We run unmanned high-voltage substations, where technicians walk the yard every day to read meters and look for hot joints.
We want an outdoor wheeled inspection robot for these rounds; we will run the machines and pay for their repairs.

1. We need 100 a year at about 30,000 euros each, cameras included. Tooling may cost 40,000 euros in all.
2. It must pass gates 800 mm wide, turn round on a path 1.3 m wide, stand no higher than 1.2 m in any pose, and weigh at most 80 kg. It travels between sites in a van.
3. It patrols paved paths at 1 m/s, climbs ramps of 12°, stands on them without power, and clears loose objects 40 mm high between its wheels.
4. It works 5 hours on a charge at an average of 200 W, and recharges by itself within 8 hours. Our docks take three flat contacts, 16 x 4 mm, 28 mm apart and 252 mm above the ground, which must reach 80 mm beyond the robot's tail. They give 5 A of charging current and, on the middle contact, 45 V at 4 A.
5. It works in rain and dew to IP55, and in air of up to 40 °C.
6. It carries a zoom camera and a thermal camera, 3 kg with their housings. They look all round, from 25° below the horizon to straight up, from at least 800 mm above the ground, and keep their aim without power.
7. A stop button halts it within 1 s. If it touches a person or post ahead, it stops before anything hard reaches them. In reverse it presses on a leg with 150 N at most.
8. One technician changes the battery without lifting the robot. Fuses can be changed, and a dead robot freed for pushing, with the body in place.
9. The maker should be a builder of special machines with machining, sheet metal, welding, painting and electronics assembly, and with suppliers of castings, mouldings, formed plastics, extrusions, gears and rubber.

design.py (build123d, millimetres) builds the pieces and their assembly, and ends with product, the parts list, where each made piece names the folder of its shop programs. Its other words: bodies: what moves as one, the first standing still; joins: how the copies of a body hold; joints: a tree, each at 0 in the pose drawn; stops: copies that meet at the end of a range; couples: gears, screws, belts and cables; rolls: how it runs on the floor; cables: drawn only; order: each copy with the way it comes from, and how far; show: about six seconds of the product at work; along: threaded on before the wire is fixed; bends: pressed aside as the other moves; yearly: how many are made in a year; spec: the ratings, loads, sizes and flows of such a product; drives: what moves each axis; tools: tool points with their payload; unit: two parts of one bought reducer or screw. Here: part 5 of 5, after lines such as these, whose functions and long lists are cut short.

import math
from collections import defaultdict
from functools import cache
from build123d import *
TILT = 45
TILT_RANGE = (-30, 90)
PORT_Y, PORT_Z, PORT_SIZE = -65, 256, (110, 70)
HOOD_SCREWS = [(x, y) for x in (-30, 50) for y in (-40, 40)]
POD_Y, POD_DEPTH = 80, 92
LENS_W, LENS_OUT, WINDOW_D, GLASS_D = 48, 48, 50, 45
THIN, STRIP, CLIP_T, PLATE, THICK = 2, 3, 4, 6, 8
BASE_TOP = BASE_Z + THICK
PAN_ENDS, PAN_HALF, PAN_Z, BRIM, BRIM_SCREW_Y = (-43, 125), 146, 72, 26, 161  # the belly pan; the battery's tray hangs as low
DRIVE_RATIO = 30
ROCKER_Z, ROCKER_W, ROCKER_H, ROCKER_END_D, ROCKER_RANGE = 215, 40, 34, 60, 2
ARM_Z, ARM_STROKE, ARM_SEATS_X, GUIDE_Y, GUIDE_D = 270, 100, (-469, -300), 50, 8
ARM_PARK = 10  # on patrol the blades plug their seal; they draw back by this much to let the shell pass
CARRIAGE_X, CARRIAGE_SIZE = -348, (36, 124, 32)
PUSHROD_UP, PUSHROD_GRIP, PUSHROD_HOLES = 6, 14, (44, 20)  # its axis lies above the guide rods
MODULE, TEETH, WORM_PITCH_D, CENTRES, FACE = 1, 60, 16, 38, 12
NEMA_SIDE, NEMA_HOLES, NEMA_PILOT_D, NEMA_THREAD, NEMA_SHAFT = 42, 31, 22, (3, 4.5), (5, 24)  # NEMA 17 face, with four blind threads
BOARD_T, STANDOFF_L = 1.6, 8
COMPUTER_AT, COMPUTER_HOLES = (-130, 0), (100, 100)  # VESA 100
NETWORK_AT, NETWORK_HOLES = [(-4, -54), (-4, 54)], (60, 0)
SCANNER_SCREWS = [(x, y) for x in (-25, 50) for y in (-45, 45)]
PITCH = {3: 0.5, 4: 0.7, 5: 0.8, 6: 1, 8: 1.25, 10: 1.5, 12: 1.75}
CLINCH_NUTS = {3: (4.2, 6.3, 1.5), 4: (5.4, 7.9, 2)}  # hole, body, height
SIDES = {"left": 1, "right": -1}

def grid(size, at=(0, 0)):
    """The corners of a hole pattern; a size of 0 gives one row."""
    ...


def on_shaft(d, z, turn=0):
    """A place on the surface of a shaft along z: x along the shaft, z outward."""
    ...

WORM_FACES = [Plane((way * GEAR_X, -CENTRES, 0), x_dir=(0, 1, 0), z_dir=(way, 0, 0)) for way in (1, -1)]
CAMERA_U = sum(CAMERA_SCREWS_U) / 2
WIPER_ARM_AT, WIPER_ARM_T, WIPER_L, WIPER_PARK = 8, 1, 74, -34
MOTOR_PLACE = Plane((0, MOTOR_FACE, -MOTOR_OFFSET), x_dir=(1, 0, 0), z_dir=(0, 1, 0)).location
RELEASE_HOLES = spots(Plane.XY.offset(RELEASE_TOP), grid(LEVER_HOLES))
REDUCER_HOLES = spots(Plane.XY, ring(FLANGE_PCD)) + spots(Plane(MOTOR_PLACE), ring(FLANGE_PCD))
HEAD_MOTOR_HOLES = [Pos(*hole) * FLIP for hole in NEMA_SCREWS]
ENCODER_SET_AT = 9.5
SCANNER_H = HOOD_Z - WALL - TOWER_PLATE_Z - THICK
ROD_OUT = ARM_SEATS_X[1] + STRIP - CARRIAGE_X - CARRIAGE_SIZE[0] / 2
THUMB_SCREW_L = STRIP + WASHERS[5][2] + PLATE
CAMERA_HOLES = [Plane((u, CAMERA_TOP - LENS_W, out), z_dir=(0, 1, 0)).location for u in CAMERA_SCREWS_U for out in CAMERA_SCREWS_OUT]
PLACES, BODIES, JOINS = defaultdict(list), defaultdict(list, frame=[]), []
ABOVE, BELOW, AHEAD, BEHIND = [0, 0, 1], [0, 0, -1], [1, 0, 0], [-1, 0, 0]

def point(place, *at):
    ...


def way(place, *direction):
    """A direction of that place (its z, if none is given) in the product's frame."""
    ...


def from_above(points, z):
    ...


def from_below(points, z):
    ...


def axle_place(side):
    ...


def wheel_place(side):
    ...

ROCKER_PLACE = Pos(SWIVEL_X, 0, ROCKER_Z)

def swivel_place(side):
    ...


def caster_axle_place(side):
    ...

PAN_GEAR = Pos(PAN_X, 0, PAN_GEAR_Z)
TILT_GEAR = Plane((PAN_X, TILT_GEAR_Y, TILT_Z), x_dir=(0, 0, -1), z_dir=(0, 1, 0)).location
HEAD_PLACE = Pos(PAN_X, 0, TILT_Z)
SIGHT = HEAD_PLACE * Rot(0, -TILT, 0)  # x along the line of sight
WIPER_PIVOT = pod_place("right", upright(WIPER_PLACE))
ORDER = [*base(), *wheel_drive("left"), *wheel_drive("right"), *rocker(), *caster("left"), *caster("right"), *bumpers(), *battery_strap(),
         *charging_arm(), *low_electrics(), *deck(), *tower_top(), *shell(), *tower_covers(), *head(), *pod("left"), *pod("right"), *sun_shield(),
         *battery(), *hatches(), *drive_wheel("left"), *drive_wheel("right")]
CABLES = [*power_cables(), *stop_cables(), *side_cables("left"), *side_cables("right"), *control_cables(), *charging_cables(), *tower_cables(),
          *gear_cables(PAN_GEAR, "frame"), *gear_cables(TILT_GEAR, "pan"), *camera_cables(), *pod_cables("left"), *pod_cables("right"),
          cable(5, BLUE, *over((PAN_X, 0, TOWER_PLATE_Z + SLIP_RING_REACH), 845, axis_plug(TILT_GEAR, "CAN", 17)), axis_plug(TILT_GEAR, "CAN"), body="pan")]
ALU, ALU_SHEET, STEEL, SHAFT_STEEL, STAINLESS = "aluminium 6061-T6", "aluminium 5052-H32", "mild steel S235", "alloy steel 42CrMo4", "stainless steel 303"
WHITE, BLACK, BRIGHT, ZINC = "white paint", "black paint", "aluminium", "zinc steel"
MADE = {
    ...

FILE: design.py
    "Port plate": ("ABS", "grey plastic"), "Shell": ("ABS", WHITE), "Skirt clip": (STEEL, ZINC), "Port seal": ("rubber EPDM", "grey rubber"), "Console plate": (ALU_SHEET, BRIGHT),
    "Hatch frame": (ALU, BRIGHT), "Hatch gasket": ("foam", "grey rubber"), "Hatch": (ALU_SHEET, WHITE), "Drag washer": ("acetal (POM)", "white plastic"),
    "Rear tower cover": ("ABS", WHITE), "Front tower cover": ("ABS", WHITE), "Tower clip": (STEEL, ZINC), "Seam strip": (STEEL, ZINC), "Scanner hood": ("ABS", WHITE),
    "Worm housing": (ALU, BRIGHT), "Bearing neck": (ALU, BRIGHT), "Worm": (SHAFT_STEEL, "steel"), "Worm cap": (ALU, BRIGHT),
    "Wheel spacer": (STAINLESS, "stainless steel"), "Motor mount": (ALU, BRIGHT), "Gear pillar": (ALU, BRIGHT), "Pan shaft": (STAINLESS, "stainless steel"), "Tilt shaft": (STAINLESS, "stainless steel"), "Shaft hub": (ALU, BRIGHT),
    "Turntable": (ALU, WHITE), "Head floor": (ALU, WHITE), "Left head plate": (ALU, WHITE), "Right head plate": (ALU, WHITE), "Head cover": (ALU_SHEET, WHITE),
    "Left pod cover": ("ABS", WHITE), "Right pod cover": ("ABS", WHITE), "Pod plate": (ALU, WHITE), "Pod gasket": ("foam", "light grey rubber"), "Pod pillar": (ALU, BRIGHT),
    "Camera bracket": (ALU_SHEET, BRIGHT), "Window bezel": (ALU, "black anodised aluminium"), "Wiper arm": ("stainless spring steel 301", "stainless steel"), "Sun shield": (ALU_SHEET, WHITE),
    "Power board": ("FR4", "green"), "Control board": ("FR4", "green"), "Axis board": ("FR4", "green"),
    "Battery tray": (ALU_SHEET, BLACK), "Strap pad": ("foam", "black rubber"), "Bumper horn": (ALU, BLACK), "Low bar": (ALU, BLACK), "Tail clip": (STEEL, ZINC),
    "Tray end": (ALU_SHEET, BLACK), "Tray flange": (ALU_SHEET, BLACK), "Service panel": (ALU_SHEET, BRIGHT), "Release lever": (ALU_SHEET, BRIGHT), "Nose clip": (STEEL, ZINC),
    "Nose hatch frame": (ALU, BRIGHT), "Nose hatch gasket": ("foam", "grey rubber"), "Nose hatch": (ALU_SHEET, WHITE),
}
STANDARDS = {"Cap": "ISO4762", "Button": "ISO7380", "Countersunk": "ISO10642", "Set": "ISO4026"}

def thread(place, d, depth, male=False, pitch=None):
    """A thread that runs down from the place."""
    return {"male": male, "d": d, "pitch": pitch or PITCH[d], "from": point(place, 0, 0, 0), "to": point(place, 0, 0, -depth)}


def tapped(places, d, depth):
    return [thread(place, d, depth) for place in places]


def unit(name, finish, material, grams, threads=()):
    return {"bought": name, "finish": finish, "material": material, "grams": grams, **({"threads": list(threads)} if threads else {})}


REDUCER = "right-angle planetary reducer 60 mm 30:1 with hollow output"
DRIVE_MOTOR = "servo motor 60 mm 36 V 200 W 0.64 N m 3000 rpm with power-off brake set to 0.37 N m, its hand release, and 2500-line encoder"
HEAD_MOTOR = "brushless servo motor NEMA 17, 24 V 20 W 0.18 N m, with hall sensors, shaft 5x24 with a flat of 20"
ENCODER, SLIP_RING = "magnetic ring encoder 14 bit 3.3 V, bore 20", "capsule slip ring 22 mm, 14 x 2 A and 4 x 6 A"
PUSHROD, STOP = "electric pushrod actuator 24 V 12 W 150 N 110 mm with end switches, potentiometer and hand drive", "emergency stop button 22 mm, two closed contacts 6 A"
WIPER = "self-parking wiper motor 24 V 2 W 0.3 N m, with a crank for 68 degrees and a park switch"
CAMERA_THREADS = tapped(CAMERA_HOLES, 3, 7)
BOUGHT = {
    **{name: {"bought": f"{STANDARDS[name.split()[0]]} {name.split()[-1]}", "finish": "stainless steel"} for name in PLACES if " screw M" in name},
    **{f"{name} bearing {part}": {"bought": f"BEARING {number}"} for part in ("inner", "outer")
       for name, number in (("Axle", 6204), ("Swivel", 6003), ("Caster", 6000), ("Shaft", 6004), ("Worm", 6900))},
    "Lock nut M10": {"bought": "ISO7040 M10"}, "Lock nut M12": {"bought": "ISO7040 M12"}, "Washer M12": {"bought": "ISO7089 M12"}, "Washer M5": {"bought": "ISO7089 M5"},
    **{f"Sealing washer M{d}": {"bought": f"NYLON M{d}", "finish": "white plastic"} for d in (4, 5)},
    "Lift stud": {"bought": f"ROD M8x{BASE_TOP - PAN_Z}", "finish": "stainless steel"}, "Lift nut": {"bought": "DIN466 M8", "finish": "stainless steel"},
    "Thin nut M8": {"bought": "ISO4035 M8", "finish": "stainless steel"}, **{f"Clinch nut M{size}": {"bought": f"CLINCH M{size}"} for size in CLINCH_NUTS},
    "Thumb screw": unit("captive panel screw M5 with knurled knob and sealed ferrule", "stainless steel", "aluminium", 8, [thread(Location(), 5, THUMB_SCREW_L, True)]),
    "Dowel": {"bought": "ISO2338 6x16"}, "Buffer": {"bought": "FOOT 20x5"},
    "Panel nut M10": unit("panel nut M10x1", "nickel", "brass", 3, [thread(Pos(0, 0, 4), 10, 4, pitch=1)]),
    "Panel nut M16": unit("panel nut M16x1", "nickel", "brass", 5, [thread(Pos(0, 0, 4), 16, 4, pitch=1)]),
    "Panel nut M22": unit("panel nut M22x1", "black plastic", "PA6", 3, [thread(Pos(0, 0, 6), 22, 6, pitch=1)]),
    "Key 5x25": unit("parallel key DIN 6885 A 5x5x25", "steel", "steel C45", 5), "Key 6x20": unit("parallel key DIN 6885 A 6x6x20", "steel", "steel C45", 5),
    "Key 6x14": unit("parallel key DIN 6885 A 6x6x14", "steel", "steel C45", 4), "Key 8x18": unit("parallel key DIN 6885 A 8x7x18", "steel", "steel C45", 7),
    "Axle seal": unit("lip seal 28x40x7 NBR", "black rubber", "rubber NBR", 7), "Shaft seal": unit("lip seal 20x30x5 NBR", "black rubber", "rubber NBR", 3),
    "Compression limiter": unit("flanged compression limiter for M6, 9x14", ZINC, "steel", 4),
    **{f"{name} tape": unit(f"self-adhesive EPDM foam tape {section}, {length} long", "black rubber", "foam", length / 140)
       for section, lengths in (("8x6", {"Battery": 1000, "Well": 350}), ("8x6 with a slip-coated ramp", {"Reducer": 260, "Scanner": 540, "Neck": 190}),
                                ("6x6 with a slip-coated ramp", {"Front": 580, "Rear": 1240})) for name, length in lengths.items()},
    "Breather": unit("membrane vent M22, IP67, 4 l/min at 1 kPa", "black plastic", "PA6", 8, [thread(Location(), 22, 16, True, 1)]),
    "Drain valve": unit("one-way drain valve for a 6 mm hole", "black rubber", "silicone", 1),
    "Tower tape": unit("self-adhesive polyethylene foam tape 6x3, 1490 long", "white rubber", "foam", 3), "Felt ring": unit("oiled felt ring 20x34x8", "grey rubber", "felt", 2),
    "Drag spring": unit("multi-turn wave spring 46x54, 15 free, 250 N at 9", "stainless steel", "stainless spring steel 301", 12),
    "Grommet": unit("rubber grommet 3x10", "black rubber", "rubber EPDM", 1), "Oval grommet": unit("oval rubber grommet 13x7", "black rubber", "rubber EPDM", 1),
    "Worm wheel": unit("throated worm wheel, module 1, 60 teeth, right hand, for a 16 mm one-start worm at 38 centres, bore 24 H7 with keyway 8 JS9 to DIN 6885", "bronze", "phosphor bronze", 280),
    "Worm shim": unit("shim ring 17x22, 0.1 to 0.5 thick", "steel", "steel", 0.4),
    "Pivot bush": unit("flanged sintered bronze bush 12x16x17", "bronze", "bronze", 12),
    "Drive tyre": unit("solid rubber tyre 250x50, 60 Shore A, grip 0.7 on wet paving", "black rubber", "rubber NR", 900), "Caster tyre": unit("solid rubber tyre 160x40", "black rubber", "rubber NR", 330),
    "Reducer case": unit(REDUCER, "black paint", "aluminium", 1000, tapped(REDUCER_HOLES, 5, 12)),
    "Reducer output": unit(REDUCER, "steel", "steel", 330), "Reducer input": unit(REDUCER, "steel", "steel", 200),
    "Drive motor stator": unit(DRIVE_MOTOR, "black paint", "aluminium", 1100, tapped(RELEASE_HOLES, 4, 4)), "Drive motor rotor": unit(DRIVE_MOTOR, "steel", "steel", 350),
    "Head motor stator": unit(HEAD_MOTOR, "black paint", "aluminium", 300, tapped(HEAD_MOTOR_HOLES, *NEMA_THREAD)), "Head motor rotor": unit(HEAD_MOTOR, "steel", "steel", 70),
    "Encoder stator": unit(ENCODER, "black plastic", "PBT-GF30", 15), "Encoder rotor": unit(ENCODER, "steel", "steel", 30, [thread(on_shaft(30, ENCODER_SET_AT, 90), 3, 5)]),
    "Slip ring stator": unit(SLIP_RING, "black plastic", "PBT-GF30", 25), "Slip ring rotor": unit(SLIP_RING, "black plastic", "PBT-GF30", 10),
    "Pushrod case": unit(PUSHROD, "aluminium", "aluminium", 450, tapped(from_below(grid(PUSHROD_HOLES), 0), 4, 9)),
    "Pushrod rod": unit(PUSHROD, "stainless steel", "stainless steel", 120, tapped(from_below([(0, 0)], -ROD_OUT), 6, 14)),
    "Battery": unit("LiFePO4 battery pack 38.4 V 34 Ah in a flame-retardant box, with protection board, thermistor, charge gauge on CAN and sunk socket", "dark blue plastic", "ABS V0", 12500),
    "Battery contact": unit("power contact pin 6 mm, 50 A, for the blind-mate connector", "nickel", "copper", 5),
    "Battery plug": unit("floating blind-mate connector 60 V, 2 x 50 A and 4 signal pins", "black plastic", "PA6 V0", 60),
    "Main fuse": unit("fuse block with three plug-in 58 V blade fuses: 30 A and 7.5 A on one inlet, and 5 A", "black plastic", "PA6 V0", 70),
    "Contactor": unit("DC contactor 50 A 60 V with mirror contact, coil 24 V 3 W", "black plastic", "PA6 V0", 150),
    "Servo driver": unit("servo driver 20 to 60 V 10 A, 30 A peak, CAN, with brake output, encoder output, forward limit input, ramped safe stop and safe torque off", "black paint", "aluminium", 280),
    "Safety controller": unit("programmable safety controller module 24 V 3 W for a two-channel stop button, 8k2 edges and two encoders, with safe direction and safe speed, "
                              "instant, delayed and timed outputs, contactor feedback and CAN", "yellow plastic", "PA6 V0", 190),
    "Sounder": unit("panel buzzer 24 V 0.5 W 90 dB, IP67", "black plastic", "PA6", 20, [thread(Location(), 22, 16, True, 1)]),
    "Charge socket": unit("two-pole panel socket 60 V 10 A for the hand charger, IP67 when plugged or capped", "black plastic", "PA6 V0", 25, [thread(Location(), 22, 22, True, 1)]),
    "Console socket": unit("connector block with four keyed sockets, 60 V 5 A", "black plastic", "PA6 V0", 30),
    "Pod junction": unit("connector block with keyed sockets for 12 V, 24 V and Ethernet, 2 A", "black plastic", "PA6 V0", 12),
    "Drop sensor": unit("solid-state lidar sensor 100 x 40 deg, 3 m, 20 Hz, with zones for obstacles and drops, 5 V 1.5 W, IP67, RS-485", "black plastic", "PBT-GF30", 25),
    "Inertial unit": unit("inertial sensor module 5 V 0.5 W", "orange paint", "aluminium", 40),
    "Computer": unit("fanless computer 24 V 30 W", "dark grey paint", "aluminium", 1200, tapped(from_below(grid(COMPUTER_HOLES), 0), 4, 8)),
    "Ethernet switch": unit("Ethernet switch module, 5 ports, with passive PoE, 24 V 3 W", "dark blue paint", "aluminium", 150, tapped(from_below(grid(NETWORK_HOLES), 0), 4, 8)),
    "Radio": unit("5.8 GHz radio bridge module 24 V 8 W", "aluminium", "aluminium", 160, tapped(from_below(grid(NETWORK_HOLES), 0), 4, 8)),
    "Fan": unit("fan 60x15 24 V 1.5 W", "black plastic", "PBT-GF30", 35),
    "Isolator": unit("rubber vibration mount 15x15 M4", "black rubber", "steel", 8, [thread(Location(), 4, PLATE, True), thread(Pos(0, 0, 15), 4, 6)]),
    "Standoff": unit("hexagon standoff M3x8, male and female", "brass", "brass", 1.5, [thread(Location(), 3, 6, True), thread(Pos(0, 0, STANDOFF_L), 3, 6)]),
    "Laser scanner": unit("planar laser scanner sensor 190 deg 80 m 25 Hz 24 V 20 W", "black plastic", "aluminium", 2300,
                          tapped(from_below(SCANNER_SCREWS, 0), 6, 12) + tapped(from_above(HOOD_SCREWS, SCANNER_H), 4, 10)),
    "Safety edge": unit("foam safety bumper switch 53x25, 520 long, switching within 5 mm, with a lead at each end", "black rubber", "foam", 260),
    "Low safety edge": unit("foam safety bumper switch 78x50, 520 long, switching within 5 mm, with 8k2 end resistor", "black rubber", "foam", 420),
    "Sonar": unit("ultrasonic sensor 40 kHz 5 V", "black plastic", "PBT-GF30", 15, [thread(Location(), 22, 22, True, 1)]),
    "Antenna": unit("glass-fibre antenna 5.8 GHz with spring foot, N bulkhead", "#6e6a66 paint", "glass fibre", 190, [thread(Location(), 16, 14, True, 1)]),
    "Stop switch": unit(STOP, "black plastic", "PA6", 45, [thread(Location(), 22, 16, True, 1)]), "Stop mushroom": unit(STOP, "#c0202e plastic", "PA6", 15),
    **{f"{name} switch": unit(f"sealed rotary switch 16 mm 60 V 5 A, {action}", "black plastic", "PA6", 25, [thread(Location(), 16, 14, True, 1)])
       for name, action in (("Power", "two positions"), ("Reset", "spring return"))},
    "Zoom camera": unit("network zoom camera 1080p 30x with inputs for a thermal camera and a microphone, 12 V 5 W", "black paint", "aluminium", 320, CAMERA_THREADS),
    "Thermal camera": unit("thermal camera 640x480 with autofocus 12 V 3 W", "black paint", "aluminium", 300, CAMERA_THREADS),
    "Glass window": unit("optical glass window 45x3", "clear", "glass", 12), "Germanium window": unit("germanium window 45x3", "#30303a glass", "glass", 25),
    "Window heater": unit("self-regulating PTC ring heater 12 V 1.5 W, 45 C", "orange rubber", "silicone", 2),
    "Lamp": unit("LED lamp 12 V 5 W with hollow stud", "white paint", "aluminium", 90, [thread(Location(), 10, 9, True, 1)]),
    "Wiper motor": unit(WIPER, "steel", "steel", 70, [thread(Pos(0, 0, 6), 10, 9, True, 1)]),
    "Wiper shaft": unit(WIPER, "stainless steel", "stainless steel", 6, [thread(Pos(0, 0, WIPER_ARM_AT + WIPER_ARM_T), 3, 8)]),
    "Wiper blade": unit("wiper rubber 42 mm", "black rubber", "rubber EPDM", 1),
    "Microphone": unit("weatherproof microphone 12 V", "black plastic", "aluminium", 12, [thread(Location(), 10, 16, True, 1)]),
}


def hinge(name, on, moves, place, **more):
    return {"name": name, "type": "hinge", "on": on, "moves": moves, "at": point(place, 0, 0, 0), "axis": way(place), **more}


def rolling(place):
    """The same place with z to the left, so that a wheel turns forward."""
    return Plane(place.position, z_dir=(0, 1, 0)).location


def worm_axis(gear):
    return gear * WORM_FACES[0].location


NUMBER = {"left": 1, "right": 2}
product = {
    "name": "Substation inspection robot",
    "yearly": 100,
    "pieces": {**{name: {"folder": name.lower().replace(" ", "_"), "material": material, "finish": finish} for name, (material, finish) in MADE.items()}, **BOUGHT},
    "bodies": dict(BODIES),
    # Every screw without a lock nut, but for the hatches', is set with thread-locking compound, which also seals the tapped holes that go through
    # The lap of the tower covers, the edges of the head's cover and floor, the pilots of the head's plates and hubs, and the hubs' bores and keyways get non-setting sealant
    "joins": JOINS,
    "joints": [
        *(hinge(f"{side} wheel", "frame", f"{side} wheel", rolling(wheel_place(side))) for side in SIDES),
        *(hinge(f"{side} rotor", "frame", f"{side} rotor", axle_place(side) * MOTOR_PLACE) for side in SIDES),
        # The rocker lets the casters follow uneven paving, so that both drive wheels keep their load; its "load" is the ground under the casters
        hinge("rocker", "frame", "rocker", ROCKER_PLACE * Rot(0, 90, 0), range=[-ROCKER_RANGE, ROCKER_RANGE], holds_by="load"),
        *(hinge(f"{side} swivel", "rocker", f"{side} fork", swivel_place(side) * Pos(0, 0, ROCKER_Z)) for side in SIDES),
        *(hinge(f"{side} caster", f"{side} fork", f"{side} caster", rolling(caster_axle_place(side))) for side in SIDES),
        hinge("pan", "frame", "pan", PAN_GEAR),
        hinge("pan worm", "frame", "pan worm", worm_axis(PAN_GEAR)),
        hinge("tilt", "pan", "tilt", HEAD_PLACE * Rot(90, 0, 0), range=[angle - TILT for angle in TILT_RANGE]),
        hinge("tilt worm", "pan", "tilt worm", worm_axis(TILT_GEAR)),
        hinge("wiper", "tilt", "wiper", WIPER_PIVOT, range=[0, -2 * WIPER_PARK]),
        # The pushrod's own end switches end the stroke.
        {"name": "charging arm", "type": "slide", "on": "frame", "moves": "charging arm", "at": [CARRIAGE_X, PORT_Y, ARM_Z], "axis": BEHIND, "range": [-ARM_PARK, ARM_STROKE]},
    ],
    "stops": [{"joint": "rocker", "at": side * ROCKER_RANGE, "between": ["Rocker-1", buffer]} for side, buffer in ((-1, "Buffer-1"), (1, "Buffer-2"))],
    "bends": [["Port seal-1", f"Charging blade-{k}"] for k in (1, 2, 3)],
    "couples": [
        *({"follows": f"{side} rotor", "drive": f"{side} wheel", "ratio": SIDES[side] * DRIVE_RATIO, "between": [f"Reducer input-{k}", f"Reducer output-{k}"], "unit": True} for side, k in NUMBER.items()),
        {"follows": "pan worm", "drive": "pan", "ratio": -TEETH, "between": ["Worm-1", "Worm wheel-1"]},
        {"follows": "tilt worm", "drive": "tilt", "ratio": TEETH, "between": ["Worm-2", "Worm wheel-2"]},
    ],
    "drives": [
        # 0.64 N m x 30 x 0.9; the reducer limits the peak, and the controller the speed to 1.1 m/s
        *({"joint": f"{side} wheel", "by": [f"Drive motor stator-{k}", f"Drive motor rotor-{k}"], "rated": 17, "peak": 40, "speed": 505, "brake": True} for side, k in NUMBER.items()),
        # 0.18 N m x 60 x 0.42; the worms lock themselves
        {"joint": "pan", "by": ["Head motor stator-1", "Head motor rotor-1"], "rated": 4.5, "peak": 9, "speed": 60},
        {"joint": "tilt", "by": ["Head motor stator-2", "Head motor rotor-2"], "rated": 4.5, "peak": 9, "speed": 30},
        {"joint": "wiper", "by": ["Wiper motor-1", "Wiper shaft-1"], "rated": 0.3, "peak": 0.5, "speed": 120},
        {"joint": "charging arm", "by": ["Pushrod case-1", "Pushrod rod-1"], "rated": 150, "peak": 200, "speed": 15},
    ],
    "tools": [{"on": "Zoom camera-1", "at": point(SIGHT, CAMERA_U, -POD_Y - LENS_OUT, LENS_W), "payload_kg": 3}],
    "rolls": {"along": AHEAD, "wheels": [[f"{side} {wheel}", f"{tyre_name} tyre-{k}"] for wheel, tyre_name in (("wheel", "Drive"), ("caster", "Caster")) for side, k in NUMBER.items()]},
    # Rails. Each lead that leaves the pack's 6 mm2 core has its fuse at its source, in the fuse block behind the nose's hatch.
    #   38.4 V, fuse 30 A, the drive bus: contactor and both servo drivers (6 mm2 cores, red and black); from it, fuse 5 A: the power board's motor converter (3.4 A, 1.25 mm2).
    #   38.4 V, fuse 7.5 A, 1.25 mm2: the power board (3 A), which the left deck switch turns on. Blades and charge socket charge through it, each behind diodes of its own.
    #   45 V, 2.6 A of the dock's 4, on the middle blade: the power board on the dock, so that the charger's 5 A all reach the cells, in 7 hours. By hand it is charged switched off.
    #   24 V, 3.2 A of 5: computer; Ethernet switch, which feeds radio and scanner; safety controller, sounder and contactor coil; control board, which makes 5 V for its sensors.
    #   24 V, 1.25 A of 5: the pan board's logic and, through the slip ring, the tilt board's, which makes 12 V, 1.85 A for cameras, window heaters, lamps and microphone.
    #   24 V, 4.6 A of 5, made from the drive bus: pan motor 2 A, tilt motor 2 A, wiper 0.1 A, pushrod 0.5 A. Each driver limits its current to that.
    # Video and sound: thermal camera and microphone feed the zoom camera, whose Ethernet passes the tilt board and the slip ring to the switch.
    # Wheel motors: a servo driver each (10 A, 30 A peak), an orange cable for phases and brake, a grey one for the encoder, CAN from the control board.
    # Pan and tilt motors: an axis board each, an orange cable for phases and hall sensors, a grey one for the ring encoder (3.3 V). The pan board's plugs for the pods stay empty.
    # Lamps and wiper: switched by the tilt board, by way of the pods' junctions. The wiper's crank reverses it, and its own switch runs it on to park.
    # Pushrod and fan: outputs of the control board. Sonars, drop sensors, inertial unit and the pack's gauge (CAN): its inputs. An optocoupler tells it of the dock's supply.
    # Stop chain: both contacts of the stop button, and the two edges in series, are wired to the safety controller. A grey cable to each servo driver carries its outputs, and the encoder's signal.
    #   The button turns off the motor converter (pan, tilt, wiper, pushrod) and makes both drivers ramp down in 0.75 s. 0.8 s later the delayed outputs take their torque off and
    #   drop the contactor, and the brakes close on wheels that stand. The computer stays on. The button latches until the right deck switch resets it.
    #   An edge opens both drivers' forward limit, and they brake at once; contactor and torque stay on. While it is pressed, the safety controller allows reverse only, at 0.1 m/s,
    #   so the robot backs off by itself; a wheel that still turns forward after 0.5 s, or runs too fast, trips the button's stop.
    #   At each start the contactor's mirror contact is checked, and a timed output charges the bus through 22 ohm for 1 s; the contactor closes only if the drivers then report a full bus.
    # Obstacles: scanner and sonars see what is high, the drop sensors what is low, in the wheels' tracks too. Within 1 m the robot creeps at 0.1 m/s, and an edge then stops it
    #   in 11 mm (5 to switch, 4 in 40 ms, 2 to brake). The upper edge gives 35 mm in the middle and 16 at its ends, the low one 52 and 28, before anything rigid touches.
    # The tail is blind. In reverse and in a turn on the spot the sounder sounds, the tail moves at 0.15 m/s at most, and the drivers give 8 N m a wheel: 128 N, of the 150 that a leg may get.
    #   The control board reads the slope from the inertial unit; it takes the weight's pull off that limit downhill, and adds it uphill, up to 13.3 N m. Without a reading the robot doesn't reverse.
    # Slopes: the drivers hold back with up to 13.3 N m a wheel, 213 N in all, and the brakes with 12.3 (0.37 x 30 / 0.9; each is set within 10%), 197 N in all. On 15 degrees the robot needs 174 N to stand,
    #   and its casters lift at 227; on the level at 235. So no stop tips it: from 1.1 m/s the drivers take 200 mm on the level and 360 on 8 degrees, and from the 0.3 m/s of steeper ramps 80.
    #   With no power, the release levers behind the nose's hatch let it be pushed.
    # The leads through the hollow shafts end in staggered plugs of 9.3 across the corners at most, which pass the 10 mm bores and the grommet one at a time.
    # Heat: the body is sealed. Drivers and reducers sit on the base plate, and the fan carries the other heat to that plate and to the skins: 90 W warm the inside by about 15 K.
    # Damp: body, tower and, by the pan shaft's vent hole, the pods breathe through the membrane vent; a shower that cools them by 30 K in 5 minutes sucks with 0.4 kPa. What condenses
    #   runs into the battery's tray and out by its valves, and the heaters keep both windows 10 to 15 K above the air.
    # Each lead ends in a plug (soldered at the blades) and is tied to the nearest post or plate, with edge trim where it passes a cut edge; none of these is drawn
    "cables": CABLES,
    "order": ORDER,
    "show": [
        {"move": {"roll": 600, "tilt": -TILT}, "seconds": 1.5},
        {"move": {"pan": 80, "tilt": -TILT - 20, "wiper": -2 * WIPER_PARK}, "seconds": 1.4},
        {"move": {"pan": -110, "tilt": 25, "wiper": 0}, "seconds": 2},
        {"move": {"roll": 0, "pan": 0, "tilt": 0}, "seconds": 1.5},
        {"move": {"charging arm": ARM_STROKE}, "seconds": 1},
        {"move": {"charging arm": 0}, "seconds": 0.6},
    ],
    "spec": {"grams": 60000, "volts": 38.4, "watts": 200, "run_hours": 5, "ip": 55, "hot": {"Window heater-1": 35, "Window heater-2": 35}},
}
